Our plant moves tubs, bags and tools between buildings by hand cart, which ties up staff on every shift.
We want an indoor delivery robot: a low self-driving base under a fixed, open rack of three shelves, with a touch console.

1. Volume is 200 robots a year. Works cost is to be at most 9,000 euros each, and all form tooling together at most 30,000 euros.
2. Payload is 45 kg, 15 kg on each shelf, loaded by hand. No shelf may be below 250 mm or above 1,200 mm. The lowest must take our tubs, 360 x 450 x 196 mm.
3. Size is at most 600 mm wide, 700 long and 1,350 high. It must turn on the spot within a 900 mm circle. Empty mass is at most 70 kg.
4. Speed is 1.2 m/s on the level. One charge must last ten hours.
5. Fully laden, it must climb 1:10 ramps and start from rest against an 8 mm door sill.
6. People share the corridors. It must stop from full speed within 0.8 m, notice people, obstacles and stairs, show from all sides that it is live, and have an emergency stop within reach at both ends.
7. Without power it must stay put on a ramp, yet one person must be able to push it clear.
8. It charges at our existing docks: two contacts 50 mm apart, 57 mm above the floor, 29.2 V, 10 A.
9. It carries our usual 9 inch display: case 212 x 128 mm, VESA 75, read by standing staff.
10. The corridors are clean and dry. The rack is wiped daily and must not rust or shed paint.
11. Battery and drive wheels must be changed without taking off the rack.
12. The maker is a sheet-metal job shop. It has no press tools, and its deburring tumbler takes stiff pieces up to 300 mm long.

# The design

**What the ramp, the sill and the load ask for**

I first estimated 55 kg empty, but the parts add up to about 63 kg, so I use that in the load cases. Laden that makes 108 kg, or 1,060 N. On 1:10 it pulls back with 105 N, and rolling adds about 21 N. Shared by two 165 mm wheels, that is 126 x 0.0825 / 2 = 5.2 N m each.

The sill is harsher. I size for 10 mm, where small front wheels need a push of about 240 N, an estimate still to be tested. That is 9.9 N m a wheel.

**Turning about the middle of the rack**

The drive wheels stand at mid-length, 340 mm apart, with two castors ahead and two behind. The 532 x 600 mm rack then sweeps a circle of about 800 mm. With the drive axle 200 mm further back, the far corner would swing at √(266² + 500²) = 566 mm, a circle of over 1,100 mm. That fails the 900 mm limit.

**Keeping grip without springs**

Six wheels on a rigid frame lose contact at the foot of a ramp. Sprung drive wheels are the usual cure, but here the load adds 70% to the weight. Springs set to 300 N for the empty robot would need a friction of 240 / 300 = 0.8 at the sill. Set to 490 N, they would leave little more than 120 N on the four castors when empty.

So the weight itself loads the tyres. On each side a carrier holds the drive wheel 110 mm behind its pivot and the front castor ahead of it. A balance lever holds the rear castor and presses on the carrier above the axle. The tyres keep a little under half the weight at any load, about 490 N laden, and the sill then needs a friction of 0.49.

At the foot of a 1:10 ramp the tyres must drop 17.5 x 215 / 390 = 9.6 mm below the line of the castors. The linkage gives about 16 mm, ended by polyurethane buffers.

Carriers and levers are sawn and machined 6061 bar, on bought bushes and 16 mm C45 pins. At a post's face a front pin sees about 20 N m, or 50 MPa. Each aluminium post is therefore screwed to both base plate and frame wall.

**Drives that fit beside the battery**

Only 67 mm lies between frame wall and tyre, and post and carrier fill most of it. A geared motor inboard of the wheel has no room. I use bought hub motors with 7 N m rated and 18 N m peak, against 5.2 and 9.9 needed. At 139 rpm they give 1.2 m/s. Each wheel runs on two 6904 bearings, one each side of the tread's middle, which carry only a few hundred newtons.

Each motor has a spring-applied 8 N m brake. Together they hold 16 / 0.0825 = 194 N, 1.8 times the pull on 1:10. A selector switch at the rear, with its own standby battery, holds them open for pushing.

**A frame built round the battery**

A 4 mm base plate, two folded 3 mm walls and a 3 mm top plate, all S235, make a box with a tunnel for the 148 x 320 x 110 mm battery. Placed above the frame instead, the battery wouldn't fit the 92 mm electronics bay, and would lift both its own 7 kg and the shelves. In the tunnel it slides out at the rear. Its 25.6 V x 30 Ah = 768 Wh last 10.2 hours at an average of 75 W, but steady laden driving takes 90 W.

Six turned pillars carry a 5 mm aluminium deck over the electronics. The rack sits on it with four M8 screws and two dowels at unequal distances from the middle, so it goes on only one way round.

**One scanner, looking through the light band**

Two scanners at opposite corners would see all round, but cost twice as much. One 270 degree scanner at the front looks out through a slot about 20 mm high, which is also the lit band. Ultrasonic sensors cover the rear. A depth camera and four downward sensors look for drops.

Safety edges at front and rear lead the rack by 8 mm. Buttons, edges and scanner act on a two-channel safety relay. The drivers brake at 1.3 m/s², so the robot stops in 1.2² / 2.6 = 0.55 m. One second later the relay cuts torque and closes the brakes.

**Rack and console in bare stainless**

Paint would chip where tubs slide, so the rack is TIG-welded 304, passivated. Posts are 25 x 1 mm tube and rails 19 x 1 mm. Shelves at 290, 680 and 1,060 mm leave 469 mm between the posts and 375 mm above the bottom liner, ample for the tub. Box members behind the upper shelves' edges stop sideways sway. In the corner between the top one at the rear and the rear left post, a welded 2 mm plate carries a stop button, whose head ends level with the shelves' edge.

The console is folded from 1.5 mm 304. Its face leans back 30 degrees, with the display's centre about 1,120 mm up.

**What 200 a year allows**

Laser and brake make nearly all the sheet parts without tools of their own. An injection mould for a 590 mm shell would swallow the tooling budget. The four large covers are vacuum-formed, in ABS and PETG, with drafts on their walls, and routed to shape. The camera bezel is printed.

Small sheet parts are tumbled. The base plate, top plate, frame walls, battery tray and deck are too long for that and get chamfered edges. The shelves are brushed.

**Leads that move and leads that part**

Motor leads hang in slack loops between carrier and wall. The rear panel's leads end in one D-sub connector, apart from the battery's plus lead, and lie in loops so that the panel can be laid down. Console cables run up inside the rear left post. The stop lead calls at the button there, which is in series with the console's. Two couplings under the shelf free the rack.

**Building and servicing it**

Downward sensors, safety edges, walls, drivers and tray go on the base plate first, then posts, carriers, levers and castors, and the battery's mat and front clamp. The top plate follows with its sensors and pillars. Wheels go in from below, electronics from above, the battery from behind. Covers, deck, rack and console close the job.

To change a wheel, raise the robot by about 140 mm, pull two plugs through a hand hole, take off the axle cap and let the wheel drop out. For the battery, lay the rear panel down, pull its connector and the battery's plugs, and take off a two-screw stop plate.

**Check against the brief**

- Volume suits the processes. Works cost and tooling are not costed; one scanner, formed covers and tool-free sheet serve them, but the whole robot and its forms must be priced before release, with the certified scanner and the larger battery.
- Payload: 15 kg at mid-span puts about 36 MPa on an upper shelf's stiffener (150 N x 542 mm / 4 over 560 mm³). Over the middle of a box member it puts about 93 MPa on that (150 N x 469 mm / 4 over 190 mm³), against a yield of 205 MPa for 304; the whole rack is to be tested. Shelf heights and tub: met.
- Size: met, at 532 x 616 x 1,201 mm over safety edges and stop button. Turning circle: met, about 800 mm. The larger base must keep within 600 x 700 mm and the 900 mm circle.
- Mass: 63 kg calculated, to be weighed with the changes to base, battery and scanner, which must not add more than 7 kg. Making both steel plates 100 mm wider takes about 3 kg of that, and 900 Wh of the same cells over 1 kg.
- Speed: met, 1.2 m/s forward on the level. Ten hours: missed in steady laden driving. Electronics, light and brakes can take some 65 W and rolling 21 x 1.2 = 25 W, so 768 Wh last 8.5 hours. The battery must grow to 900 Wh, plus a reserve for motor losses and ageing. On the same footprint that is 19 mm more height, and the tunnel has only 18 mm to spare under its wall nuts, so a longer battery or a higher tunnel has to be worked out.
- Ramp: met on torque and travel. Sill: to be tested for grip.
- Stopping: 0.55 m calculated, to be tested with sensor delay.
- Obstacles and drops: to be tested. A downward sensor alone stops it in time only up to 0.35 m/s; full speed relies on the camera. Near mapped stairs the controller holds it to 0.35 m/s.
- Light band: met, its LED strip runs round all four sides but for 150 mm at the camera. Emergency stop: met at both ends. The rear panel's button is only 139 mm up, so with that alone one would have to stoop, or reach about 500 mm across the top shelf to the console's. The third button, on the rear left post, is 990 mm up.
- Holding on a ramp: met, factor 1.8. Pushing: about 20 N on the level but 126 N up a 1:10 ramp, to be tested. Let go there, it would roll off, so on a ramp the need is missed: the release must become a held button at hand height. The stop coupling's four pins are taken, so the place of a further coupling and the way of its leads up the rack have to be worked out.
- Dock: height and pitch met. Charge: met, 29.2 V fills eight LiFePO4 cells (8 x 3.65 V) and 10 A stays under the 15 A fuse. The contacts lie 9 mm behind the rear safety edge, so their reach is to be tested.
- Display: met, 212 x 128 mm on VESA 75, at 1,120 mm. Rust-free rack: met for its bare 304; the screws have no material in the model yet and must be stainless.
- Service access: met for the battery, 148 mm wide in a 154 mm tunnel under the rack. Not shown for the wheels: a stand that lifts and holds the robot safely has to be worked out.

Three weaknesses remain. The robot is tall and narrow: empty, about 90 N sideways at the top shelf tips it, and 55 N lengthwise lifts a pair of castors. The rack overhangs the base by 50 mm a side without a contact guard. The base must outreach the rack, at the corners as well, and carry safety edges on its sides too. How far castors and pivots must move outward, both ways, has to be worked out, with enough weight left on the tyres for the sill. The safety edges protect only at creeping speed, 0.08 m/s; above that, people depend on the sensors. So the scanner must be a certified safety type, though dearer and larger; its fit behind the slot has to be checked. It can't see beside the rack's rear half, so in reversing and in turning on the spot the controller holds the rear corners to 0.08 m/s. Half a turn then takes 16 s.

Open points, not yet in the model that follows:
- Base, castors, scanner, brake release and the stand for wheel changes hold up its release.
- So does the battery, for the ten hours.
- The rack's screws still need a stainless grade.

design.py (build123d, millimetres) builds the pieces and their assembly, and ends with product, the parts list, where each made piece names the folder of its shop programs. Its other words: bodies: what moves as one, the first standing still; joins: how the copies of a body hold; joints: a tree, each at 0 in the pose drawn; stops: copies that meet at the end of a range; followers: pushed along until they touch; rolls: how it runs on the floor; cables: drawn only; order: each copy with the way it comes from, and how far; show: about six seconds of the product at work; along: threaded on before the wire is fixed; carries: the load of its use; yearly: how many are made in a year; spec: the ratings, loads, sizes and flows of such a product; drives: what moves each axis; tools: tool points with their payload. Part 1 of 4:

FILE: design.py
"""Indoor delivery robot: a differential-drive base with a fixed three-shelf rack. The front looks to -y, the robot's left is +x."""
import math

from build123d import *


# Skin of the base
BASE_W, BASE_L, BASE_R = 432, 590, 80
SHELL_Z, SHELL_WALL, SHELL_DRAFT, SHELL_EDGE = 38, 3.3, 1, 7
SHELL_FLANGE = 38  # lies on the top plate
SHELL_SCREWS = [(x, y) for x in (-185, 185) for y in (-120, 120)] + [(x, 264) for x in (-100, 100)]
BEZEL_SCREWS = [(-60, -264), (60, -264)]
DOOR_W, DOOR_TOP, DOOR_R = 208, 169, 5  # doorway of the rear panel
NOTCH_W, NOTCH_Z = 82, 168  # behind the camera bezel
BAND_Z, BAND_INSET, BAND_TRIM, BAND_SLOPE, BAND_WALL, BAND_EDGE = 190, 13, 5.5, 42, 2.7, 6
CORE = [(30, -190), (172, -48), (172, 255), (-172, 255), (-172, -48), (-30, -190)]  # keeps out of the scanner's 270 degrees
CORE_R, CORE_DRAFT, CORE_EDGE = 20, 5, 5
WELL = [(95, -100), (122, -73), (122, 225), (-122, 225), (-122, -73), (-95, -100)]  # the electronics stand in it
WELL_R, PILLAR_ROOM, SCANNER_ROOM = 10, 23, 50
RIM_TOP, RIM_INSET, RIM_WALL, RIM_DRAFT, RIM_EDGE = 232, 2, 2.6, 3, 5
RIM_NOTCH = (26, 8, 6)  # above the camera, where the band's light comes through
COVER_TOP, COVER_INSET, COVER_WALL, COVER_DRAFT, COVER_EDGE = 273, 10, 3, 3, 6
TRIM_Z, TRIM_WIDE, TRIM_BEVEL, TRIM_GAP = 25, 7, 3, 1
TRIM_NOSE = 13  # front and rear the rim is a safety edge, which the base plate backs; it leads the skin, the rack and the charging contacts
TYRE_ROOM = (382, 80)  # cut from the shell's flange
SEAM = 0.1  # under the trimmed edges of diffuser and cover
WINDOW_W, WINDOW_H, WINDOW_T, WINDOW_Z = 66, 17, 2, 181
BEZEL_W, BEZEL_FOOT_W, BEZEL_LOW, BEZEL_WIDEST, BEZEL_HIGH, BEZEL_FACE = 108, 84, -16, 4, 14, -298
HOOD_W, HOOD_DEEP, HOOD_LOW, HOOD_WALL, HOOD_TOP_W, HOOD_BEVEL, EAR_T = 80, 34, -12, 2.5, 100, 7, 3.7
STRIP_INSET, STRIP_W, STRIP_T, STRIP_GAP = 15, 8, 2, 150

# Cut edges of sheet that a hand meets are broken by this much. It is drawn on the outer pieces that are brushed, and left to the process on the others
EDGE_BREAK = 0.3

# Frame
CLEARANCE, PLATE_T, PLATE_INSET = 28, 4, 2
FLOOR = CLEARANCE + PLATE_T
WALL_X, WALL_H, WALL_T, WALL_FLANGE, WALL_FRONT, WALL_REAR = 80, 142, 3, 26, -255, 258
WALL_Z = FLOOR + WALL_H / 2
WALL_SCREW_X, WALL_NUT_Y, WALL_SCREW_Y = 64, (-235, -150, 12, 105, 235), (-220, -120, -5, 120, 220)  # upper flange, lower flange
WALL_NUTS, WALL_SCREWS = ([(s * WALL_SCREW_X, y) for s in (1, -1) for y in row] for row in (WALL_NUT_Y, WALL_SCREW_Y))
CEILING, TOP_T, TOP_INSET = FLOOR + WALL_H, 3, 10
TOP = CEILING + TOP_T
SHELL_TOP = TOP + SHELL_WALL
PILLAR_D, PILLAR_H, END_THREAD = 20, 92, 16
PILLARS = [(s * x, y) for s in (1, -1) for x, y in ((46, -120), (108, -69), (140, 205))]
STANDOFF_H = 30
STANDOFFS = [(s * x, y) for s in (1, -1) for x, y in ((28, -160), (152, 56), (110, 238))]
CORE_TOP = TOP + STANDOFF_H + BAND_WALL
RIM_FLOOR = CORE_TOP + RIM_WALL
DECK_W, DECK_L, DECK_Y, DECK_T, DECK_R, DECK_GAP = 344, 430, 35, 5, 20, 1
DECK_Z = TOP + PILLAR_H
RACK_PITCH, DOWEL_D, DOWEL_L, DOWEL_PRESS, DECK_HOLE_AT = 300, 6, 12, 0.03, (90, 215)
DOWEL_X = (110, -80)  # unequal, so that the rack seats only with the console to the front
DOWELS = [(x, RACK_PITCH / 2) for x in DOWEL_X]
RACK_BOLTS = [(a * RACK_PITCH / 2, b * RACK_PITCH / 2) for a in (1, -1) for b in (1, -1)]
VENTS, VENT_PITCH, VENT_L, VENT_W, VENT_Y = 9, 16, 70, 6, -60
SIDE_WAYS = [(145, 160), (-145, 160)]
FRONT_WAY_Y, BATTERY_WAY = -182, (41, 188)
WAYS = SIDE_WAYS + [(0, FRONT_WAY_Y), BATTERY_WAY]
TOP_WINDOW, TOP_WINDOW_PITCH, TOP_WINDOW_Y, BOARD_WINDOW, BOARD_WINDOW_X = (80, 120), 266, -158, (36, 50), -30
COMPUTER_WINDOW, SIDE_WINDOW, SIDE_WINDOW_AT = (140, 80), (60, 64), (-142, 104)
WALL_WINDOW_H, WALL_WINDOWS = 88, ((-190, 100), (-47, 80), (44, 62), (186, 96))  # middle, length
WHEEL_SLOT, HAND_HOLE_X, HAND_HOLE_Y = 170, 84, (-28, 78)  # from below a hand pulls the motor's plugs, and the wheel drops out with its leads
SONAR_WAY = (26, 30)  # the shell lifts off with its sensors
GROMMET, DECK_GROMMET, FOOT_GROMMET, POST_GROMMET = (20, 15), (30, 24), (18, 14), (13, 10)  # hole, bore
GROMMET_FLANGE, GROMMET_LIP, GROMMET_BARB = 2.5, 2, 0.8
CLIP, CLIP_RISE = (18, 16, 12), 7
CLIFFS = [(a * 164, b * 272) for b in (-1, 1) for a in (1, -1)]  # each 97 ahead of a trailing castor's contact and 21 outboard of it

# Drive wheels
WHEEL_D, WHEEL_W, TRACK = 165, 46, 340
AXLE_Z = WHEEL_D / 2
DRUM_D, STATOR_D, STATOR_L, AIR_GAP, YOKE_BORE, STATOR_HUB, STATOR_WEB = 136, 116, 24, 0.6, 86, 24, (-8, -5)
BRAKE_D, BRAKE_DISC_D, BRAKE_DISC_T, BRAKE_DISC_Z, BRAKE_PLATE_T, BRAKE_GAP = 84, 74, 1.8, (11.2, 14.7), 2.5, 0.1
AXLE_D, AXLE_FLATS, AXLE_BORE = 20, 17, 11
BEARING_D, BEARING_BORE, BEARING_W, BEARING_BOSS = 37, 20, 9, 45  # 6904

# Castors
CASTOR_X, CASTOR_Y, CASTOR_H, CASTOR_D, TRAIL = 143, 195, 105, 75, 20
CASTOR_PLATE, CASTOR_PITCH, CASTOR_ROOM = (72, 80, 3), (56, 64), (140, 124)
TREAD_W, TWIN_PITCH, FORK_W, FORK_T, PIN_D = 17, 21, 45, 2.5, 8
CASTORS = [(a * CASTOR_X, b * CASTOR_Y) for b in (-1, 1) for a in (1, -1)]

# Suspension. On each side a rocker, the carrier, holds the drive wheel and the front castor, and a balance lever holds the rear castor
# and bears on the carrier over the axle. So all six wheels keep their share of the weight at any load, on a sill and at the foot of a ramp.
# The tyres carry 300 N empty and 490 loaded; loaded, starting over a 10 mm sill takes 240 N. Against the castors they move 16 mm each way, and a 1:9 ramp asks for 11.
# In the hardest forward stop, by the brakes, the rear castors keep 45 N or more. Empty, it takes 55 N along or 90 N across the top shelf to lift a wheel.
PIVOT_Y, TRAVEL = 110, 9
SWING = math.degrees(math.asin(TRAVEL / PIVOT_Y))
PIVOT_POST, POST_SCREW_PITCH, POST_SCREW_Z = (20, 35, 134), 18, 158
PIVOT_D, PIVOT_PRESS, PIVOT_PLAY, END_PLAY, COLLAR_D, COLLAR_T, PIVOT_TIP = 16, 0.04, 0.04, 0.4, 24, 5, 3
BUSH_D, BUSH_L, BUSH_FLANGE, BUSH_T, BUSH_PRESS = 18, 12, 24, 1, 0.06
SHIM = (24, 17, 1)  # DIN 988
CIRCLIP_GROOVE, CIRCLIP_T, CIRCLIP_B, CIRCLIP_LUG, CIRCLIP_GAP, CIRCLIP_HOLE = (15.2, 1.1), 1, 2.2, (3.4, 3.7), 3.3, 1.7  # DIN 471, 16 x 1
ROCKER_W, CARRIER_H, LEVER_H, HEEL, LEVER_NOSE = 32, 38, 25, 26, 15
COLLAR_X = WALL_X + PIVOT_POST[0] + COLLAR_T
ROCKER_X, AXLE_END = COLLAR_X + BUSH_T + ROCKER_W / 2, COLLAR_X + BUSH_T
JOURNAL = ROCKER_W + 2 * BUSH_T + SHIM[2] + END_PLAY
PIVOT_ENDS = (WALL_X + 0.5 - COLLAR_X, JOURNAL + CIRCLIP_GROOVE[1] + PIVOT_TIP)
ARM_T, ARM_EDGE, ARM_R, ARM_WINDOW, ARM_PITCH, ARM_SCREW_Y, ARM_THREAD = 10, 9, 6, 30, 16, (-34, 18), 12
CARRIER_Z, LEVER_Z = CASTOR_H - CARRIER_H, CASTOR_H + ARM_T
PIVOT_Z = (AXLE_Z, LEVER_Z + LEVER_H / 2)  # of carrier and lever
# The cap's screws are tightened crosswise to 4 N m, with thread-locker, and its gap stays open: the full torque of an M6 would crush the hollow axle onto its leads.
CAP_L, CAP_T, CAP_PITCH, CAP_THREAD, CAP_ROOM, CLAMP_GAP = 48, 12, (16, 32), 16, 1, 0.5
BUFFER_D, BUMP_H, REBOUND_H, LEVER_PAD_D, DOME_R, STUD_L = 25, 25, 30, 20, 25, 10
REBOUND_Y = round(PIVOT_Y * (CARRIER_Z - REBOUND_H - FLOOR) / TRAVEL) - PIVOT_Y
LEAD_IN = 0.5

# Battery. It lies between foam pads, which take up a tunnel and a pack that are each 1 mm off size.
BATTERY = (148, 320, 110)
HANDLE_D, HANDLE_W, HANDLE_OUT, HANDLE_R, HANDLE_Z, HANDLE_LUG = 8, 100, 38, 10, 70, (14, 9, 12)
TRAY_W, TRAY_L, TRAY_T, TRAY_WINDOW, TRAY_WINDOW_PITCH = 146, 496, 5, (96, 86), 98
TRAY_TOP = FLOOR + WALL_T + TRAY_T
PAD, PAD_T, PAD_Z, SQUEEZED = (48, 22), 6, 32, 0.75
GLIDE_L, MAT_W, MAT_T, SIDE_PAD_W, SIDE_PAD_Z, SKIVE = 400, 112, 1, 12, 52, 7
GLIDE_Y, SIDE_PAD_T = (TRAY_L - GLIDE_L) / 2, (WALL_X - WALL_T - BATTERY[0] / 2) / SQUEEZED
CLAMP_W, CLAMP_LIP, CLAMP_FOOT, CLAMP_T, CLAMP_PITCH, CLAMP_HOLE_Y = 50, 30, 26, 3, 30, 17
CLAMP_Y = BATTERY[1] / 2 + SQUEEZED * PAD_T
CLAMP_H = MAT_T + BATTERY[2] + SQUEEZED * PAD_T
KEEPER_L, KEEPER_H, KEEPER_BEVEL, KEEPER_PITCH, KEEPER_THREAD = 32, CEILING - TRAY_TOP - CLAMP_H, 2, 18, 11
KEEPER_Y = CLAMP_Y - KEEPER_L / 2
STOP_PLATE_H, STOP_PLATE_EDGE, STOP_SCREW_Z = 44, 6, 162

# Rear panel, as seen from behind
PANEL_W, PANEL_H, PANEL_DEEP, PANEL_T, PANEL_PITCH = 204, 128, 32, 2, (184, 90)
PANEL_UNITS = {"stop": (44, 36, 22.3), "sonar": (0, 44, 18.2), "switch": (-44, 36, 22.3),
               "fuse": (-60, -6, 18.2), "release": (-30, -6, 16.2), "port": (0, -6, 20.2), "reset": (30, -6, 16.2), "socket": (60, -6, 20.2),
               "logic fuse": (-65, -46, 12.2), "charge fuse": (65, -46, 12.2)}
# The panel's leads end in one plug, whose socket lies in the tunnel's ceiling: D-sub, shell size 5
HARNESS_AT, DSUB_FLANGE, DSUB_SHELL, DSUB_BACK, DSUB_PITCH, DSUB_PLAY = (-8, 202), (67, 15.4, 1), (53, 11, 6), (55.3, 13.6, 10), 61.1, 0.3
DSUB_HOOD, DSUB_EAR_T, DSUB_OUTLET, THUMBSCREW = (67, 18, 36), 10, 38, (6.5, 22, 4)  # thumbscrew: knob's diameter and length, thread
HOOD_Z = CEILING - DSUB_FLANGE[2] - DSUB_SHELL[2]
LOOP_X, LOOP_LOW, LOOP_HIGH = 68, 46, 113  # the service loops stand across the tunnel, behind the battery
CHARGE_CORE, SOCKET_PIN_R, INLET_PITCH = 3.5, 4, 5  # a single core of 2.5 mm2; the pins of the GX20 socket and of the power board's XT30 inlets
CONTACT_Y, CONTACT_PITCH, CONTACT_D, CONTACT_L, CONTACT_SUNK, CONTACT_PLAY = -46, 50, 22, 18, 9, 0.2
CONTACT_NECK, CONTACT_STUD, CONTACT_POCKET, CONTACT_POCKET_R, CONTACT_HOLE = (8, 25), 18, 27, 4, 8.5
INSULATOR, INSULATOR_R, INSULATOR_PITCH, INSULATOR_THREAD = (104, 32, 30), 4, 90, 12
SPIGOT, SPIGOT_PLAY = (75, 23, 6), 0.5  # passes through the panel and keeps the terminals clear of it
TERMINAL_WASHER, TERMINAL_NUT, WAVE_WASHER = (18, 6.4, 1.6), (10, 5.2), (12, 6.4, 0.5)  # M6: ISO 7093, ISO 4032, DIN 137
LUG, LUG_BARREL, LUG_SLEEVE, LUG_NECK, LUG_TILT = (12, 6.4, 0.8), (4, 4.8), (4.9, 10.5), 11, 35  # ring terminal M6
SONAR_X, SONAR_Z, SONAR_D = 124, 146, 18

# Electronics. Cased units: body (x, y, z), pitch of the screws in the foot, place
FOOT_T = 2
COMPUTER, COMPUTER_PITCH, COMPUTER_AT = (160, 100, 40), (176, 70), (0, -45)
RELAY, RELAY_PITCH, RELAY_AT = (64, 46, 35), (78, 0), (62, 45)
CONTACTOR, CONTACTOR_PITCH, CONTACTOR_AT = (46, 46, 38), (0, 60), (34, 135)
CONVERTER, CONVERTER_PITCH, CONVERTER_AT, LOGIC_CONVERTER_AT = (34, 46, 22), (0, 60), (92, 182), (-80, 206)
IMU, IMU_PITCH, IMU_AT = (18, 24, 12), (0, 38), (3, 42)
SPEAKER, SPEAKER_PITCH, SPEAKER_AT = (50, 40, 22), (64, 0), (0, -224)
STANDBY, STANDBY_PITCH, STANDBY_AT = (24, 48, 50), (0, 60), (107, -18)
DRIVER, DRIVER_PITCH, DRIVER_FOOT, DRIVER_Y, DRIVER_Z = (70, 56, 23), (82, 40), 4, 44, 140
DRIVER_LEADS_X = 124  # where they turn in to the driver, well inboard of the tyre
MOTOR_PLUG, ENCODER_PLUG, PLUG_PITCH, PLUG_RISE, PLUG_NOSE = (28, 12, 24), (20, 10, 16), 32, 12, 8  # on the driver's underside
FAN_S, FAN_T, FAN_PITCH, FAN_BORE, FAN_AT = 60, 15, 50, 57, (118, 105)
ANTENNA, ANTENNA_AT = (20, 80, 8), (-170, -120)
BOARD_W, BOARD_T, BOARD_R, BOARD_HOLE, BOARD_EDGE, BOARD_RISE, BOARD_X = 96, 1.6, 3, 3.2, 5, 10, -58
CONTROL_L, CONTROL_Y, POWER_L, POWER_Y = 84, 62, 76, 148
BOARD_TOP = TOP + BOARD_RISE + BOARD_T
SCANNER_Y, SCANNER_Z, SCANNER_W, SCANNER_BODY, SCANNER_HEAD, SCANNER_H, SCANNER_PITCH = -228, 152, 50, 35, 46, 70, 40
CAMERA, CAMERA_Y, CAMERA_PITCH = (70, 20, 17), -268, 32
CRADLE_W, CRADLE_SPAN, CRADLE_L, CRADLE_T, CRADLE_PITCH, UPSTAND_W = 106, 60, 56, 2, (90, 30), 48
SOCKET_W, SOCKET_H = 10, 5

# Sockets in each unit's own coordinates: place and the way they look
UP, FRONT, REAR = (0, 0, 1), (0, -1, 0), (0, 1, 0)
COMPUTER_SOCKETS = {name: ((x, 42, COMPUTER[2]), UP) for name, x in (("antenna", -66), ("board", -40), ("port", -14), ("screen", 40), ("supply", 66))}
COMPUTER_SOCKETS |= {name: ((x, -COMPUTER[1] / 2, z), FRONT) for name, x, z in (("scanner data", -10, 7), ("scanner supply", 10, 7), ("camera", 24, 7), ("speaker", -6, 21))}
RELAY_ROWS = (("board", "reset", "rear stop", "scanner"), ("right driver", "rear edge", "front edge", "left driver"), ("supply", "coil", "mirror", "console stop"))
RELAY_SOCKETS = {name: ((15 * (i - 1.5), 15 * (j - 1), RELAY[2]), UP) for j, row in enumerate(RELAY_ROWS) for i, name in enumerate(row)}
CONTACTOR_SOCKETS = {name: ((x, y, CONTACTOR[2]), UP) for name, x, y in (("in", 13, 12), ("out", -13, 12), ("coil", 0, -14), ("mirror", 14, -14))}
CONVERTER_SOCKETS = {name: ((x, y, CONVERTER[2]), UP) for name, x, y in (("in", -8, 10), ("out", 8, -14), ("second out", -8, -14), ("third out", 8, 10))}
STANDBY_SOCKETS = {name: ((x, y, STANDBY[2]), UP) for name, x, y in (("charge", -6, -6), ("switch", -6, 14), ("right driver", 6, -14), ("left driver", 6, 6))}
DRIVER_SOCKETS = {name: ((x, 19, DRIVER[2]), UP) for name, x in (("release", -24), ("stop", -8), ("bus", 8), ("supply", 24))}
SCANNER_SOCKETS = {name: ((x, SCANNER_W / 2, z), REAR) for name, x, z in (("data", -10, 30), ("supply", 10, 30), ("fields", 0, 8))}
BATTERY_SOCKETS = {name: ((x, BATTERY[1] / 2, z), REAR) for name, x, z in (("plus", 64, 78), ("data", 34, 94), ("minus", 48, 94))}
CONTROL_PLUGS = {"supply": (-26, 35), "right driver": (-8, 35), "left driver": (10, 35), "fan": (26, 35),
                 "sonar 1": (-41, 20), "sonar 2": (-41, 2), "panel": (-41, -17), "light": (-24, -35), "computer": (-8, -35),
                 "front cliff": (9, -35), "rear cliff": (25, -35), "imu": (41, -18), "relay": (41, 0), "charger": (41, 18)}
POWER_PLUGS = {"drives": (24, 29), "right driver": (24, -14), "left driver": (24, -29), "dock": (2, 30), "socket": (-20, 30), "charge": (-30, 11),
               "charger": (-41, 20), "logic": (-28, -30), "logic converter": (-13, -30), "converter": (2, -30)}

# Rack
RACK_W, RACK_L, POST_INSET = 532, 600, 19
LOW_SHELF, MID_SHELF, TOP_SHELF = 290, 680, 1060
SHELF_T, SHELF_EDGE, CORNER_R, LOW_T, LOW_LIP, LINER_T = 1.2, 14, 12, 1.5, 22, 1
EDGE_ANGLE, EDGE_L, RELIEF, HEM, TAB_R = (15, 11), 520, 2, 8, 2
POST_D, RAIL_D, TUBE_WALL, POST_PLAY = 25, 19, 1, 0.3
POST_X, POST_Y = RACK_W / 2 - POST_INSET, RACK_L / 2 - POST_INSET
POSTS = [(a * POST_X, b * POST_Y) for b in (-1, 1) for a in (1, -1)]
CLEAR_W = 2 * POST_X - POST_D - 5  # between the posts' welds
POST_H = TOP_SHELF - SHELF_T - LOW_SHELF
RAILS = [round(low + k * (high - low) / 3) for low, high in ((LOW_SHELF, MID_SHELF), (MID_SHELF, TOP_SHELF)) for k in (1, 2)]
VENT_D, POST_HOLE_Z, CROSS_MEMBER = 4, 1050, (20, 10)
STIFFENER_W, STIFFENER_H, STIFFENER_L, BEARER_L = 40, 12, 540, 520
BEARER_H = LOW_SHELF - LOW_T - DECK_Z - DECK_T
CLIP_X, CLIP_Y = 238, (160, 10, -140)
# The couplings hang under the rack's overhang, where a hand gets round them
COUPLING_D, COUPLING_L, COUPLING_AT, COUPLING_PITCH, COUPLING_DROP, BESIDE = 10, 64, (243, 224), 24, 12, 2.4

# Console; its origin is the middle of its front edge on the top shelf
CONSOLE_Y, CONSOLE_W, CONSOLE_DEEP, CONSOLE_H, CONSOLE_SLOPE, CONSOLE_T = -291, 218, 118, 120, 60, 1.5
CONSOLE_RUN = CONSOLE_H / math.tan(math.radians(CONSOLE_SLOPE))
CONSOLE_FLANGE, CONSOLE_SCREW_X, CONSOLE_FEET, CONSOLE_BACK_Z = 22, 96, (26, 92), (25, 98)
CONSOLE_WAY, CONSOLE_VENTS, CONSOLE_VENT_PITCH, CONSOLE_VENT_Z = (60, 90), 9, 10, 85
SCREEN_W, SCREEN_H, SCREEN_T, SCREEN_UP = 212, 128, 8, 69
SCREEN_BACK, VESA = (176, 92, 22), 75  # VESA 75
GASKET_W, GASKET_T, GASKET_GAP = 5, 3, 2  # foam, squeezed by a third
DISPLAY_W, DISPLAY_H = 190, 106
STOP_AT = (-44, 96)
STOP_16 = dict(d=16, collar=20, collar_h=6, head=30, head_h=9, rise=21, travel=4, nut=20, nut_h=4, neck=9.5, deep=28, block=(17.6, 17.8))
STOP_22 = dict(d=22, collar=29.5, collar_h=11, head=40, head_h=19, rise=39, travel=5, nut=29, nut_h=6, neck=13, deep=47, block=(20, 38))
# A third stop button, on the rear left post, for somebody standing behind the robot
POST_STOP_IN, POST_STOP_Z, BRACKET_T, BRACKET_EDGE = 38, 990, 2, 16  # in from the post's axis
POST_STOP_Y = RACK_L / 2 - STOP_16["rise"]  # its head ends level with the shelves' edge

# Cargo
TUB, TUB_WALL, SLAB_T = (360, 450, 196), 5, 18
BAG, LAPTOP, LAPTOP_LEAN, MOUSE = (335, 470, 96), (290, 195, 14), 15, (58, 96, 34)
CARGO = {"tub": (0, 10, 4), "slab": (-36, -10, 0), "bag": (-52, 10, 0), "laptop": (-72, 100, -50), "mouse": (-185, -110, -60)}  # x, y, turn

# Fasteners. Screws in metal are set with medium thread-locker, those on plastic covers dry; it is not listed as a join
CLEAR = {3: 3.4, 4: 4.5, 5: 5.5, 6: 6.6, 8: 9}
PITCH = {3: 0.5, 4: 0.7, 5: 0.8, 6: 1, 8: 1.25}
CLINCH = {3: (4.2, 6.3, 1.5), 4: (5.4, 7.9, 2), 5: (6.4, 8.7, 2), 8: (10.5, 12.7, 5.5)}  # shank, body, height
SCREW_FLANGE = 9.4
ON, UNDER = (Align.CENTER, Align.CENTER, Align.MIN), (Align.CENTER, Align.CENTER, Align.MAX)


def grid(pitch, at=(0, 0)):
    """The corners of a hole pattern; two places if one pitch is 0."""
    return sorted({(at[0] + a * pitch[0] / 2, at[1] + b * pitch[1] / 2) for a in (-1, 1) for b in (-1, 1)})


def holes(points, d, plane=Plane.XY, depth=200):
    """Round holes at points of a plane, depth to each side of it."""
    with Locations(plane):
        with Locations(*points):
            Cylinder(d / 2, 2 * depth, mode=Mode.SUBTRACT)


def plan(inset, z=0):
    """The base's rounded outline, set in from the skin."""
    with BuildSketch(Plane.XY.offset(z)) as outline:
        RectangleRounded(BASE_W - 2 * inset, BASE_L - 2 * inset, BASE_R - inset)
    return outline.sketch


def rounded(corners, radius, z=0, grow=0):
    with BuildSketch(Plane.XY.offset(z)) as outline:
        Polygon(*corners, align=None)
        fillet(outline.vertices(), radius)
        if grow:
            offset(amount=grow)
    return outline.sketch


def folded(plane, middle, t):
    """Section of sheet t thick along its middle line, bent with an inner radius of t."""
    points = [Vector(p) for p in middle]
    normals = [(b - a).normalized().cross(Vector(0, 0, -1)) for a, b in zip(points, points[1:])]
    pairs = list(zip(normals[:1] + normals, normals + normals[-1:]))
    mitres = [(a + b) * (t / 2 / (1 + a.dot(b))) for a, b in pairs]
    with BuildSketch(plane) as section:
        with BuildLine():
            Polyline(*[p + m for p, m in zip(points, mitres)], *[p - m for p, m in zip(points, mitres)][::-1], close=True)
        make_face()
        for p, m, (a, b) in list(zip(points, mitres, pairs))[1:-1]:
            inward = m * math.copysign(1, a.cross(b).Z)
            fillet(section.vertices().sort_by_distance(p + inward)[0], t)
            fillet(section.vertices().sort_by_distance(p - inward)[0], 2 * t)
    return section.sketch


def channel(plane, width, height, t):
    """U section with its back on the plane's x axis; a negative height folds the legs down."""
    x, back = (width - t) / 2, math.copysign(t / 2, height)
    return folded(plane, [(-x, height), (-x, back), (x, back), (x, height)], t)


def brush(sheet, t, radius):
    """Rounds the edges where the cut faces of a sheet t thick meet its two sides. A radius of 0 leaves it as it comes off the brake."""
    cut = sheet.faces().filter_by(lambda face: 2 * face.area < t * sum(edge.length for edge in face.edges()))
    if radius:
        fillet(cut.edges() & (sheet.faces() - cut).edges(), radius)


def hem(plane, t, length, edge):
    """An open hem about the middle of its fold: the sheet comes from the plane's -x at +y, the leg goes back below it."""
    with BuildPart() as strip:
        with BuildSketch(plane):
            Circle(2 * t)
            Circle(t, mode=Mode.SUBTRACT)
            Rectangle(3 * t, 5 * t, align=(Align.MAX, Align.CENTER), mode=Mode.SUBTRACT)
            for y, leg in ((1.5 * t, t), (-1.5 * t, HEM)):
                with Locations((0, y)):
                    Rectangle(leg, t, align=(Align.MAX, Align.CENTER))
        extrude(amount=length / 2, both=True)
        fillet(strip.edges().group_by(Axis(plane.origin, plane.x_dir))[0].sort_by(SortBy.LENGTH)[:2], TAB_R)
        brush(strip, t, edge)
    return strip.part


def turned(*profile):
    """Half section of a round piece, as (radius, z)."""
    with BuildSketch(Plane.XZ) as section:
        with BuildLine():
            Polyline(*profile, close=True)
        make_face()
    return section.sketch


# ---------------------------------------------------------------- covers
def pan(inset, height, draft, edge, wall=0, past=0):
    """A drawn form with its crown at z = 0 and its skirt below; with wall, the room inside it."""
    grow = (height + past) * math.tan(math.radians(draft)) - wall / math.cos(math.radians(draft))
    with BuildPart() as form:
        extrude(plan(inset - grow, -height - past), amount=height + past - wall, taper=draft)
        fillet(form.edges().group_by(Axis.Z)[-1], edge - wall)
    return form.part


def shell_form(wall=0, past=0):
    return pan(0, SHELL_TOP - SHELL_Z, SHELL_DRAFT, SHELL_EDGE, wall, past)


def rim_form(wall=0, past=0):
    return pan(RIM_INSET, RIM_TOP - CORE_TOP, RIM_DRAFT, RIM_EDGE, wall, past)


def cover_form(wall=0, past=0):
    return pan(COVER_INSET, COVER_TOP - RIM_FLOOR, COVER_DRAFT, COVER_EDGE, wall, past)


def diffuser_form(wall=0, past=0):
    rise = CORE_TOP - BAND_Z
    grow = (rise + wall) * math.tan(math.radians(CORE_DRAFT)) - wall / math.cos(math.radians(CORE_DRAFT))
    with BuildPart() as form:
        add(pan(BAND_INSET, BAND_Z - SHELL_TOP, BAND_SLOPE, BAND_EDGE, wall, past))
        extrude(rounded(CORE, CORE_R, -wall, grow), amount=rise, dir=UP, taper=CORE_DRAFT)
        fillet(form.edges().group_by(Axis.Z)[-1], CORE_EDGE - wall)
        floor = form.faces().filter_by(Plane.XY).sort_by(Axis.Z)[-2]
        fillet(floor.inner_wires()[0].edges(), CORE_EDGE - BAND_WALL + wall)
    return form.part


def well_openings():
    """What the diffuser and the upper rim both let through."""
    extrude(rounded(WELL, WELL_R), amount=50, both=True, mode=Mode.SUBTRACT)
    holes(PILLARS + SIDE_WAYS, PILLAR_ROOM)
    holes([(0, SCANNER_Y)], SCANNER_ROOM)
    holes(STANDOFFS, CLEAR[5])


def bezel_notch():
    with BuildSketch() as notch:
        with Locations((0, BEZEL_FACE)):
            RectangleRounded(HOOD_TOP_W + 2, 2 * HOOD_DEEP + 8, 4)
    return notch.sketch


def rim_notch():
    with BuildSketch() as notch:
        with Locations((0, RIM_INSET - BASE_L / 2)):
            RectangleRounded(RIM_NOTCH[0], 2 * RIM_NOTCH[1], 3.5)
    return notch.sketch


def tyre_room():
    with BuildSketch() as room:
        RectangleRounded(*TYRE_ROOM, 6)
    return room.sketch


def deck_outline(gap=0):
    with BuildSketch() as outline:
        with Locations((0, DECK_Y)):
            RectangleRounded(DECK_W + 2 * gap, DECK_L + 2 * gap, DECK_R + gap)
    return outline.sketch


def make_lower_shell():
    with BuildPart() as shell:
        add(shell_form())
        add(shell_form(SHELL_WALL, 1), mode=Mode.SUBTRACT)
        extrude(plan(SHELL_FLANGE), amount=-10, mode=Mode.SUBTRACT)
        extrude(tyre_room(), amount=-10, mode=Mode.SUBTRACT)
        holes(SHELL_SCREWS + BEZEL_SCREWS, CLEAR[5])
        with Locations((0, -BASE_L / 2, NOTCH_Z - SHELL_TOP)):
            Box(NOTCH_W, 2 * SHELL_FLANGE + 10, 30, align=ON, mode=Mode.SUBTRACT)
        rear = Plane.XZ.offset(-BASE_L / 2)
        with BuildSketch(rear):
            with Locations((0, DOOR_TOP - SHELL_TOP)):
                RectangleRounded(DOOR_W, DOOR_TOP, DOOR_R, align=(Align.CENTER, Align.MAX))
        extrude(amount=10, both=True, mode=Mode.SUBTRACT)
        holes(grid((2 * SONAR_X, 0), (0, SONAR_Z - SHELL_TOP)), SONAR_D, rear, 10)
    return shell.part


def make_light_diffuser():
    with BuildPart() as diffuser:
        add(diffuser_form(0, -SEAM))
        add(diffuser_form(BAND_WALL, 1), mode=Mode.SUBTRACT)
        extrude(plan(BAND_TRIM), amount=50, both=True, mode=Mode.INTERSECT)
        well_openings()
        extrude(bezel_notch(), amount=20, both=True, mode=Mode.SUBTRACT)
    return diffuser.part


def make_upper_rim():
    """A shallow tray: its underside is the ceiling of the scanner slot."""
    with BuildPart() as rim:
        add(rim_form())
        add(rim_form(RIM_WALL, 1), mode=Mode.SUBTRACT)
        mirror(about=Plane.XY, mode=Mode.REPLACE)
        well_openings()
        extrude(rim_notch(), amount=RIM_NOTCH[2], mode=Mode.SUBTRACT)
    return rim.part


def make_upper_cover():
    with BuildPart() as cover:
        add(cover_form(0, -SEAM))
        add(cover_form(COVER_WALL, 1), mode=Mode.SUBTRACT)
        extrude(deck_outline(DECK_GAP), amount=-10, mode=Mode.SUBTRACT)  # the deck lies in it
    return cover.part


def edging():
    """Rubber that grips the base plate's edge all round."""
    with BuildPart() as ring:
        with BuildSketch():
            RectangleRounded(BASE_W, BASE_L + 2 * TRIM_NOSE, BASE_R)
        extrude(amount=SHELL_Z - TRIM_Z - TRIM_GAP)
        chamfer(ring.edges().group_by(Axis.Z)[0], TRIM_BEVEL)
        extrude(plan(TRIM_WIDE), amount=SHELL_Z, mode=Mode.SUBTRACT)
        extrude(plan(PLATE_INSET, CLEARANCE - TRIM_Z), amount=PLATE_T, mode=Mode.SUBTRACT)
    return ring.part


def make_bottom_rim():
    """Safety edge across one end and round its corners, where it tapers to the side trim."""
    # The hollow of its nose, with the contact strip, is left out
    with BuildPart() as rim:
        add(edging())
        with Locations((0, BASE_R - BASE_L / 2)):
            Box(BASE_W, 2 * BASE_R, 2 * SHELL_Z, align=(Align.CENTER, Align.MAX, Align.CENTER), mode=Mode.INTERSECT)
    return rim.part


def make_side_trim():
    with BuildPart() as trim:
        add(edging())
        Box(BASE_W, BASE_L - 2 * BASE_R - 2 * TRIM_GAP, 2 * SHELL_Z, align=(Align.MIN, Align.CENTER, Align.CENTER), mode=Mode.INTERSECT)
    return trim.part


def make_light_strip():
    with BuildPart() as strip:
        extrude(plan(STRIP_INSET), amount=STRIP_T)
        extrude(plan(STRIP_INSET + STRIP_W), amount=STRIP_T, mode=Mode.SUBTRACT)
        with Locations((0, -BASE_L / 2)):
            Box(STRIP_GAP, 100, 10, mode=Mode.SUBTRACT)
    return strip.part


def hood_section(y, low, step, wall=0):
    """The hood behind the bezel's face; with wall, the room inside it."""
    stem, wide, top, bevel = HOOD_W / 2 - wall, HOOD_TOP_W / 2 - wall, BEZEL_HIGH - wall, HOOD_BEVEL - 0.6 * wall
    half = [(stem, low), (stem, step), (wide, step), (wide, top - bevel), (wide - bevel, top)]
    with BuildSketch(Plane.XZ.offset(-y)) as section:
        Polygon(*half, *[(-x, z) for x, z in half[::-1]], align=None)
    return section.sketch


def make_camera_bezel():
    """Origin: the middle of the window on the front face."""
    seat, face_t = SHELL_TOP - WINDOW_Z, 2.5
    with BuildPart() as bezel:
        with BuildSketch(Plane.XZ) as face:
            half = [(BEZEL_FOOT_W / 2, BEZEL_LOW), (BEZEL_W / 2, BEZEL_WIDEST), (BEZEL_W / 2 - BEZEL_HIGH + BEZEL_WIDEST, BEZEL_HIGH)]
            Polygon(*half, *[(-x, z) for x, z in half[::-1]], align=None)
            fillet(face.vertices(), 3)
        extrude(amount=-face_t)
        extrude(hood_section(face_t, HOOD_LOW, seat), amount=HOOD_DEEP - face_t, dir=REAR)
        ears = [(x, y - BEZEL_FACE) for x, y in BEZEL_SCREWS]
        with BuildSketch(Plane.XY.offset(seat)):  # ears under the diffuser
            SlotCenterPoint((0, ears[0][1]), ears[1], 16)
            Rectangle(HOOD_W + 4, 100, mode=Mode.SUBTRACT)
        extrude(amount=EAR_T)
        holes(ears, CLEAR[4])
        extrude(hood_section(5, HOOD_LOW - 5, seat + EAR_T, HOOD_WALL), amount=HOOD_DEEP, dir=REAR, mode=Mode.SUBTRACT)
        for grow, deep in ((0.4, WINDOW_T + 0.5), (-4, 6)):
            with BuildSketch(Plane.XZ):
                SlotOverall(WINDOW_W + grow, WINDOW_H + grow)
            extrude(amount=-deep, mode=Mode.SUBTRACT)
    return bezel.part


def make_camera_window():
    with BuildPart() as window:
        with BuildSketch():
            SlotOverall(WINDOW_W, WINDOW_H)
        extrude(amount=WINDOW_T)
    return window.part


# ---------------------------------------------------------------- frame
PIVOT_POSTS = [(a * (WALL_X + PIVOT_POST[0] / 2), b * PIVOT_Y) for b in (-1, 1) for a in (1, -1)]
FOOT_SCREWS = [p for at in PIVOT_POSTS for p in grid((0, POST_SCREW_PITCH), at)]
CASTOR_SCREWS = [p for at in CASTORS for p in grid(CASTOR_PITCH, at)]
CLAMP_SCREWS = grid((CLAMP_PITCH, 0), (0, -CLAMP_Y - CLAMP_HOLE_Y))
KEEPER_SCREWS = grid((0, KEEPER_PITCH), (0, KEEPER_Y))
HARNESS_SCREWS = grid((DSUB_PITCH, 0), HARNESS_AT)
CRADLE_SCREWS = grid(CRADLE_PITCH, (0, SCANNER_Y))
FLOOR_UNIT_SCREWS = grid(SPEAKER_PITCH, SPEAKER_AT)
TOP_UNITS = ((COMPUTER_PITCH, COMPUTER_AT), (RELAY_PITCH, RELAY_AT), (CONTACTOR_PITCH, CONTACTOR_AT), (CONVERTER_PITCH, CONVERTER_AT), (CONVERTER_PITCH[::-1], LOGIC_CONVERTER_AT),
             (IMU_PITCH, IMU_AT), (STANDBY_PITCH, STANDBY_AT))
TOP_UNIT_SCREWS = [p for pitch, at in TOP_UNITS for p in grid(pitch, at)]
FAN_SCREWS = grid((FAN_PITCH, FAN_PITCH), FAN_AT)
TOP_NUTS = SHELL_SCREWS + BEZEL_SCREWS + STANDOFFS + FAN_SCREWS


def board_holes(length, at=(0, 0)):
    return grid((BOARD_W - 2 * BOARD_EDGE, length - 2 * BOARD_EDGE), at)


BOARD_SCREWS = board_holes(CONTROL_L, (BOARD_X, CONTROL_Y)) + board_holes(POWER_L, (BOARD_X, POWER_Y))


def wheel_slots(length):
    with BuildSketch() as slots:
        with GridLocations(TRACK, 0, 2, 1):
            RectangleRounded(WHEEL_W + 8, length, 6)
    return slots.sketch


def dsub_shell(size, grow=0):
    """The keyed outline of a D-sub's shell, as wide as size over its rounded corners."""
    with BuildSketch() as outline:
        Trapezoid(size[0] - 4, size[1] - 4, 80)
        offset(amount=2 + grow)
    return outline.sketch


def make_base_plate():
    with BuildPart() as plate:
        extrude(plan(PLATE_INSET), amount=PLATE_T)
        extrude(wheel_slots(WHEEL_SLOT), amount=PLATE_T, mode=Mode.SUBTRACT)
        holes(WALL_SCREWS, CLEAR[5])
        holes(FOOT_SCREWS, CLEAR[6])
        holes(FLOOR_UNIT_SCREWS, 3)
        holes(CLIFFS, CLIFF[0] + 0.2)
        with BuildSketch():
            with Locations(*CASTORS):
                SlotOverall(*CASTOR_ROOM, rotation=90)
            with Locations(*grid((TRACK / 2 + HAND_HOLE_X, 0), (0, sum(HAND_HOLE_Y) / 2))):
                RectangleRounded(TRACK / 2 - HAND_HOLE_X, HAND_HOLE_Y[1] - HAND_HOLE_Y[0], 10)
            with Locations(SPEAKER_AT):
                with GridLocations(0, 9, 1, 3):
                    SlotOverall(30, 4.5)
            with GridLocations(0, TRAY_WINDOW_PITCH, 1, 3):  # windows under the battery mat
                RectangleRounded(*TRAY_WINDOW, 10)
        extrude(amount=PLATE_T, mode=Mode.SUBTRACT)
    return plate.part


def make_top_plate():
    with BuildPart() as plate:
        extrude(plan(TOP_INSET), amount=TOP_T)
        extrude(wheel_slots(70), amount=TOP_T, mode=Mode.SUBTRACT)
        with BuildSketch():
            with Locations(*grid((TOP_WINDOW_PITCH, 0), (0, TOP_WINDOW_Y))):  # windows for lightness and air
                RectangleRounded(*TOP_WINDOW, 15)
            with Locations(COMPUTER_AT):
                RectangleRounded(*COMPUTER_WINDOW, 10)
            with Locations(SIDE_WINDOW_AT):
                RectangleRounded(*SIDE_WINDOW, 15)
            with Locations(HARNESS_AT):
                add(dsub_shell(DSUB_BACK, DSUB_PLAY))
            with Locations((BOARD_WINDOW_X, CONTROL_Y), (BOARD_WINDOW_X, POWER_Y)):
                RectangleRounded(*BOARD_WINDOW, 10)
            with Locations(*grid((2 * SONAR_X, 0), (0, BASE_L / 2 - TOP_INSET))):
                RectangleRounded(*SONAR_WAY, 6)
            with Locations((0, BEZEL_FACE)):
                RectangleRounded(HOOD_W + 4, 2 * HOOD_DEEP + 6, 3)
                RectangleRounded(CRADLE_SPAN, 2 * (SCANNER_Y + SCANNER_W / 2 + SOCKET_H + 1 - BEZEL_FACE), 3)
        extrude(amount=TOP_T, mode=Mode.SUBTRACT)
        holes(WALL_NUTS + KEEPER_SCREWS, CLEAR[5])
        holes(PILLARS, CLEAR[6])
        holes(CRADLE_SCREWS, CLEAR[4])
        holes(TOP_NUTS, CLINCH[4][0])
        holes(TOP_UNIT_SCREWS + BOARD_SCREWS + HARNESS_SCREWS, 3)
        holes(WAYS, GROMMET[0])
        holes([FAN_AT], FAN_BORE - 3)
    return plate.part


def make_frame_wall():
    """Origin: on its outer face, at half height. Turned over, it is the other side's wall, so both flanges have the holes of both."""
    t, z = WALL_T, (WALL_H - WALL_T) / 2
    with BuildPart() as wall:
        extrude(folded(Plane.XZ.offset(-WALL_FRONT), [(-WALL_FLANGE, z), (-t / 2, z), (-t / 2, -z), (-WALL_FLANGE, -z)], t), amount=WALL_REAR - 2 * t - WALL_FRONT, dir=REAR)
        door = [(-t / 2, WALL_REAR - 4 * t), (-t / 2, WALL_REAR - t / 2), (PANEL_W / 2 - WALL_X, WALL_REAR - t / 2)]
        extrude(folded(Plane.XY, door, t), amount=PANEL_PITCH[1] / 2 + 12, both=True)
        holes([(WALL_SCREW_X - WALL_X, y) for y in WALL_NUT_Y], CLINCH[5][0])
        holes([(WALL_SCREW_X - WALL_X, y) for y in WALL_SCREW_Y], CLEAR[5])
        holes([p for s in (1, -1) for p in grid((POST_SCREW_PITCH, 2 * (POST_SCREW_Z - WALL_Z)), (s * PIVOT_Y, 0))], CLINCH[5][0], Plane.YZ, 5)
        holes(grid((0, PANEL_PITCH[1]), (PANEL_PITCH[0] / 2 - WALL_X, 0)), CLINCH[4][0], Plane.XZ.offset(-WALL_REAR), 5)
        holes({p for s in (1, -1) for p in grid(DRIVER_PITCH, (DRIVER_Y, s * (DRIVER_Z - WALL_Z)))}, 3, Plane.YZ, 5)
        with BuildSketch(Plane.YZ):  # cooling windows beside the battery
            for y, length in WALL_WINDOWS:
                with Locations((y, 0)):
                    RectangleRounded(length, WALL_WINDOW_H, 12)
        extrude(amount=-t, mode=Mode.SUBTRACT)
    return wall.part


def blind_threads(points, d, plane, depth):
    """Tapped holes, drilled 3 deeper."""
    holes(points, d, plane, depth)
    holes(points, d - PITCH[d], plane, depth + 3)


def make_deck_pillar():
    with BuildPart() as pillar:
        Cylinder(PILLAR_D / 2, PILLAR_H, align=ON)
        chamfer(pillar.edges().filter_by(GeomType.CIRCLE), LEAD_IN)
        for z in (0, PILLAR_H):
            blind_threads([(0, 0)], 6, Plane.XY.offset(z), END_THREAD)
    return pillar.part


def make_deck():
    with BuildPart() as deck:
        with BuildSketch():
            add(deck_outline())
            with Locations((0, VENT_Y)):
                with GridLocations(VENT_PITCH, 0, VENTS, 1):
                    SlotOverall(VENT_L, VENT_W, rotation=90, mode=Mode.SUBTRACT)
        extrude(amount=DECK_T)
        holes(PILLARS, CLEAR[6])
        holes(RACK_BOLTS, CLINCH[8][0])
        holes(DOWELS, DOWEL_D - DOWEL_PRESS)
        holes([DECK_HOLE_AT], DECK_GROMMET[0])
    return deck.part


def make_battery_tray():
    """Lies on the walls' lower flanges and is the nut plate of their screws."""
    with BuildPart() as tray:
        with BuildSketch():
            RectangleRounded(TRAY_W, TRAY_L, 4)
            with Locations((0, -TRAY_L / 2)):
                RectangleRounded(96, 100, 8, mode=Mode.SUBTRACT)
            with Locations((0, TRAY_WINDOW_PITCH / 2)):
                with GridLocations(0, TRAY_WINDOW_PITCH, 1, 4):
                    RectangleRounded(*TRAY_WINDOW, 10, mode=Mode.SUBTRACT)
        extrude(amount=TRAY_T)
        holes(WALL_SCREWS, 5)
        holes(CLAMP_SCREWS, 4)
    return tray.part


def make_battery_clamp():
    """Its upright stops the battery's front end, its lip keeps that down."""
    t = CLAMP_T
    with BuildPart() as clamp:
        extrude(folded(Plane.YZ, [(-CLAMP_LIP, CLAMP_H + t / 2), (t / 2, CLAMP_H + t / 2), (t / 2, t / 2), (CLAMP_FOOT, t / 2)], t), amount=CLAMP_W / 2, both=True)
        fillet(clamp.edges().filter_by(Axis.Z).group_by(Axis.Y)[0], 3)
        holes(grid((CLAMP_PITCH, 0), (0, CLAMP_HOLE_Y)), CLEAR[4])
    return clamp.part


def make_battery_keeper():
    """Hangs from the top plate, keeps the battery's rear end down and takes the stop plate's screws."""
    with BuildPart() as keeper:
        Box(CLAMP_W, KEEPER_L, KEEPER_H, align=UNDER)
        chamfer(keeper.edges().filter_by(Axis.X).group_by(Axis.Z)[0], KEEPER_BEVEL)
        for d, points, plane in ((5, grid((0, KEEPER_PITCH)), Plane.XY), (4, grid((CLAMP_PITCH, 0), (0, STOP_SCREW_Z - CEILING)), Plane.XZ.offset(-KEEPER_L / 2))):
            blind_threads(points, d, plane, KEEPER_THREAD)
    return keeper.part


def make_battery_stop_plate():
    """Its two screws face the doorway and draw both foam pads tight. Origin: between them."""
    with BuildPart() as plate:
        with BuildSketch():
            with Locations((0, STOP_PLATE_EDGE)):
                RectangleRounded(CLAMP_W, STOP_PLATE_H, 3, align=(Align.CENTER, Align.MAX))
        extrude(amount=CLAMP_T)
        holes(grid((CLAMP_PITCH, 0)), CLEAR[4])
    return plate.part


def make_battery_pad():
    with BuildPart() as pad:
        with BuildSketch():
            RectangleRounded(*PAD, 4)
        extrude(amount=PAD_T)
    return pad.part


def make_sensor_cradle():
    """Hangs under the top plate, with the scanner on its floor and the camera on its upstand."""
    t = CRADLE_T
    leg, high, front = (CRADLE_SPAN + t) / 2, CEILING - SCANNER_Z - t / 2, CAMERA_Y - SCANNER_Y + t / 2
    with BuildPart() as cradle:
        extrude(folded(Plane.XZ, [(-CRADLE_W / 2, high), (-leg, high), (-leg, -t / 2), (leg, -t / 2), (leg, high), (CRADLE_W / 2, high)], t), amount=CRADLE_L / 2, both=True)
        extrude(folded(Plane.YZ, [(front, WINDOW_Z - SCANNER_Z + 8), (front, -t / 2), (0, -t / 2)], t), amount=UPSTAND_W / 2, both=True)
        holes(grid(CRADLE_PITCH), CLINCH[4][0])
        holes(grid((SCANNER_PITCH, SCANNER_PITCH)), CLEAR[3])
        holes(grid((CAMERA_PITCH, 0), (0, WINDOW_Z - SCANNER_Z)), CLEAR[3], Plane.XZ)
    return cradle.part


def make_rear_panel():
    """Door of the battery tunnel; z points out of the robot."""
    t = PANEL_T
    with BuildPart() as panel:
        with BuildSketch():
            with Locations((0, -t)):
                Rectangle(PANEL_W - 4 * t, PANEL_H - 2 * t)
        extrude(amount=t)
        extrude(channel(Plane.XZ.offset(PANEL_H / 2), PANEL_W, PANEL_DEEP, t), amount=PANEL_H - 2 * t - 1, dir=REAR)
        extrude(folded(Plane.YZ, [(0, t / 2), ((PANEL_H - t) / 2, t / 2), ((PANEL_H - t) / 2, PANEL_DEEP)], t), amount=PANEL_W / 2 - 2 * t - 1, both=True)
        holes(grid(PANEL_PITCH), CLEAR[4])
        for x, y, d in PANEL_UNITS.values():
            holes([(x, y)], d)
        with BuildSketch():
            with Locations((0, CONTACT_Y)):
                RectangleRounded(*(v + 2 * SPIGOT_PLAY for v in SPIGOT[:2]), INSULATOR_R + SPIGOT_PLAY)
        extrude(amount=t, mode=Mode.SUBTRACT)
        holes(grid((INSULATOR_PITCH, 0), (0, CONTACT_Y)), CLEAR[4])
    return panel.part


def contact_pocket():
    """Holds a contact's hexagon by two flats."""
    with BuildSketch() as pocket:
        RectangleRounded(CONTACT_POCKET, CONTACT_D + CONTACT_PLAY, CONTACT_POCKET_R)
    return pocket.sketch


def make_contact_block():
    """z = 0 is the panel's face."""
    with BuildPart() as block:
        for size, way in ((INSULATOR, 1), (SPIGOT, -1)):
            with BuildSketch():
                RectangleRounded(*size[:2], INSULATOR_R)
            extrude(amount=way * size[2])
        with BuildSketch(Plane.XY.offset(INSULATOR[2])):
            with Locations(*grid((CONTACT_PITCH, 0))):
                add(contact_pocket())
        extrude(amount=-CONTACT_SUNK, mode=Mode.SUBTRACT)
        holes(grid((CONTACT_PITCH, 0)), CONTACT_HOLE)
        blind_threads(grid((INSULATOR_PITCH, 0)), 4, Plane.XY, INSULATOR_THREAD)
    return block.part

def make_charging_contact():
    """Head and M6 stud in one, from hexagon bar. One nut holds it in the block; the lug is clamped between that and a second, metal to metal."""
    neck, shoulder, tip = CONTACT_NECK[0] / 2, -CONTACT_NECK[1], -CONTACT_NECK[1] - CONTACT_STUD
    with BuildPart() as contact:
        with BuildSketch(Plane.XY.offset(tip)):
            RegularPolygon(CONTACT_D / 2, 6, major_radius=False)
        extrude(amount=CONTACT_L - tip)
        revolve(turned((0, tip), (3 - LEAD_IN, tip), (3, tip + LEAD_IN), (3, shoulder), (neck, shoulder + neck - 3), (neck, 0), (CONTACT_D / 2 + 2, 0),
                       (CONTACT_D / 2 + 2, CONTACT_L - 3), (CONTACT_D / 2 - 1, CONTACT_L), (0, CONTACT_L)), axis=Axis.Z, mode=Mode.INTERSECT)
    return contact.part


def board(length):
    with BuildPart() as laminate:
        with BuildSketch():
            RectangleRounded(BOARD_W, length, BOARD_R)
        extrude(amount=BOARD_T)
        holes(board_holes(length), BOARD_HOLE)
    return laminate.part


def make_control_board():
    return board(CONTROL_L)


def make_power_board():
    return board(POWER_L)


# ---------------------------------------------------------------- suspension
AXLE_SEAT = AXLE_Z + AXLE_FLATS / 2 - CARRIER_Z
CAP_SEAT = AXLE_SEAT - AXLE_FLATS + CLAMP_GAP


def lead_ins(part, d, size):
    chamfer(part.edges().filter_by(GeomType.CIRCLE).filter_by(lambda e: abs(e.radius - d / 2) < 0.01), size)


def arm_screws(pivot=0, way=1):
    """The screws of a castor arm that points along y from its pivot."""
    return [p for y in ARM_SCREW_Y for p in grid((ARM_PITCH, 0), (0, pivot + way * y))]


def make_pivot_post():
    """Stands on the base plate against a frame wall. The pin goes in the lower bore at the front, in the upper at the rear."""
    with BuildPart() as post:
        Box(*PIVOT_POST, align=ON)
        holes([(0, z - FLOOR) for z in PIVOT_Z], PIVOT_D, Plane.YZ)  # H7
        lead_ins(post, PIVOT_D, LEAD_IN)
        holes(grid((POST_SCREW_PITCH, 0), (0, POST_SCREW_Z - FLOOR)), CLEAR[5], Plane.YZ)
        blind_threads(grid((0, POST_SCREW_PITCH)), 6, Plane.XY, END_THREAD)
    return post.part


def make_pivot_pin():
    """Pressed into its post up to the collar; z = 0 is the collar's thrust face."""
    seat, journal, groove, c = (PIVOT_D + PIVOT_PRESS) / 2, (PIVOT_D - PIVOT_PLAY) / 2, CIRCLIP_GROOVE[0] / 2, LEAD_IN
    root, land, tip = PIVOT_ENDS[0], JOURNAL + CIRCLIP_GROOVE[1], PIVOT_ENDS[1]
    with BuildPart() as pin:
        revolve(turned((0, root), (seat - c, root), (seat, root + c), (seat, -COLLAR_T), (COLLAR_D / 2, -COLLAR_T), (COLLAR_D / 2, 0), (journal, 0), (journal, JOURNAL),
                       (groove, JOURNAL), (groove, land), (journal, land), (journal, tip - c), (journal - c, tip), (0, tip)), axis=Axis.Z)
    return pin.part


def make_wheel_carrier():
    """The axle's upper flat bears in the slot; the cap below squeezes the other flat. Origin: under the axle."""
    with BuildPart() as carrier:
        with Locations((0, CAP_L / 2)):
            Box(ROCKER_W, PIVOT_Y + HEEL + CAP_L / 2, CARRIER_H, align=(Align.CENTER, Align.MAX, Align.MIN))
        Box(ROCKER_W, CAP_L + 2 * CAP_ROOM, CAP_SEAT, align=ON, mode=Mode.SUBTRACT)
        Box(ROCKER_W, AXLE_D, AXLE_SEAT, align=ON, mode=Mode.SUBTRACT)
        holes([(-PIVOT_Y, PIVOT_Z[0] - CARRIER_Z)], BUSH_D, Plane.YZ)  # H7
        lead_ins(carrier, BUSH_D, BUSH_T)
        blind_threads(grid(CAP_PITCH), 6, Plane.XY.offset(CAP_SEAT), CAP_THREAD)
        blind_threads([(0, REBOUND_Y)], 6, Plane.XY, ARM_THREAD)
        blind_threads(arm_screws(-PIVOT_Y, -1), 6, Plane.XY.offset(CARRIER_H), ARM_THREAD)
    return carrier.part


def make_balance_lever():
    """One thread through its nose takes the pad below and the bump buffer above. Origin: the pad's seat."""
    with BuildPart() as lever:
        with Locations((0, -LEVER_NOSE)):
            Box(ROCKER_W, LEVER_NOSE + PIVOT_Y + HEEL, LEVER_H, align=(Align.CENTER, Align.MIN, Align.MIN))
        holes([(PIVOT_Y, LEVER_H / 2)], BUSH_D, Plane.YZ)  # H7
        lead_ins(lever, BUSH_D, BUSH_T)
        holes([(0, 0)], 6)
        blind_threads(arm_screws(PIVOT_Y), 6, Plane.XY, ARM_THREAD)
    return lever.part


def make_castor_arm():
    """Lies on a carrier or under a lever; turned over, it serves the other hand. Origin: in line with the pivot, at half thickness."""
    castor, half = (CASTOR_X - ROCKER_X, CASTOR_Y - PIVOT_Y), ROCKER_W / 2
    outer, tail = castor[0] + CASTOR_PITCH[0] / 2 + ARM_EDGE, ARM_SCREW_Y[0] - ARM_EDGE
    near, far = (castor[1] + s * (CASTOR_PITCH[1] / 2 + ARM_EDGE) for s in (-1, 1))
    with BuildPart() as arm:
        extrude(rounded([(-half, tail), (half, tail), (half, HEEL / 2), (outer, near), (outer, far), (-half, far)], ARM_R), amount=ARM_T / 2, both=True)
        holes([castor], ARM_WINDOW)
        holes(grid(CASTOR_PITCH, castor), 6)
        holes(arm_screws(), CLEAR[6])
    return arm.part


def make_axle_cap():
    with BuildPart() as cap:
        Box(ROCKER_W, CAP_L, CAP_T, align=ON)
        holes(grid(CAP_PITCH), CLEAR[6])
    return cap.part


def tube(d, bore, length):
    with BuildPart() as piece:
        Cylinder(d / 2, length, align=ON)
        Cylinder(bore / 2, length, align=ON, mode=Mode.SUBTRACT)
    return piece.part


# ---------------------------------------------------------------- rack and console
CONSOLE_SCREWS = [(s * CONSOLE_SCREW_X, CONSOLE_Y + y) for s in (1, -1) for y in CONSOLE_FEET]
SHELF_WAY = (CONSOLE_WAY[0], CONSOLE_Y + CONSOLE_WAY[1])
SCREEN_PLANE = Plane.XY.rotated((CONSOLE_SLOPE, 0, 0)) * Pos(0, SCREEN_UP)
CORNERS = [Location((a * (RACK_W / 2 - CORNER_R), b * (RACK_L / 2 - CORNER_R), 0), (0, 0, 90 * k)) for k, (a, b) in enumerate(((1, 1), (-1, 1), (-1, -1), (1, -1)))]


def shelf():
    """Sheet with its four edges folded down; its top is z = 0."""
    t = SHELF_T
    with BuildPart() as sheet:
        extrude(channel(Plane.XZ, RACK_W, -SHELF_EDGE, t), amount=RACK_L / 2 - CORNER_R, both=True)
        extrude(channel(Plane.YZ, RACK_L, -SHELF_EDGE, t), amount=RACK_W / 2 - CORNER_R, both=True)
        with BuildSketch():
            with Locations(*CORNERS):
                Circle(CORNER_R, align=None)
                for relief in ((CORNER_R - 2.5 * t, 0, 3 * t, t), (0, CORNER_R - 2.5 * t, t, 3 * t)):  # left open beside the bends
                    with Locations(relief[:2]):
                        Rectangle(*relief[2:], align=(Align.MIN, Align.MIN), mode=Mode.SUBTRACT)
                Rectangle(3 * CORNER_R, CORNER_R, align=(Align.CENTER, Align.MAX), mode=Mode.SUBTRACT)
                Rectangle(CORNER_R, 3 * CORNER_R, align=(Align.MAX, Align.CENTER), mode=Mode.SUBTRACT)
        extrude(amount=-t)
    return sheet.part


def make_shelf_corner():
    """Welded in between two of a shelf's edges, it rounds the corner."""
    with BuildPart() as corner:
        with BuildSketch(Plane.XZ):
            with Locations((CORNER_R, 0)):
                Rectangle(SHELF_T, SHELF_EDGE - SHELF_T, align=(Align.MAX, Align.MIN))
        revolve(axis=Axis.Z, revolution_arc=90)
    return corner.part


def make_top_shelf(edge=EDGE_BREAK):
    with BuildPart() as top:
        add(shelf())
        brush(top, SHELF_T, edge)
        holes(CONSOLE_SCREWS, CLEAR[4])
        holes([SHELF_WAY], GROMMET[0])
    return top.part


def make_middle_shelf(edge=EDGE_BREAK):
    with BuildPart() as middle:
        add(shelf())
        brush(middle, SHELF_T, edge)
        holes(POSTS, POST_D + POST_PLAY)
    return middle.part
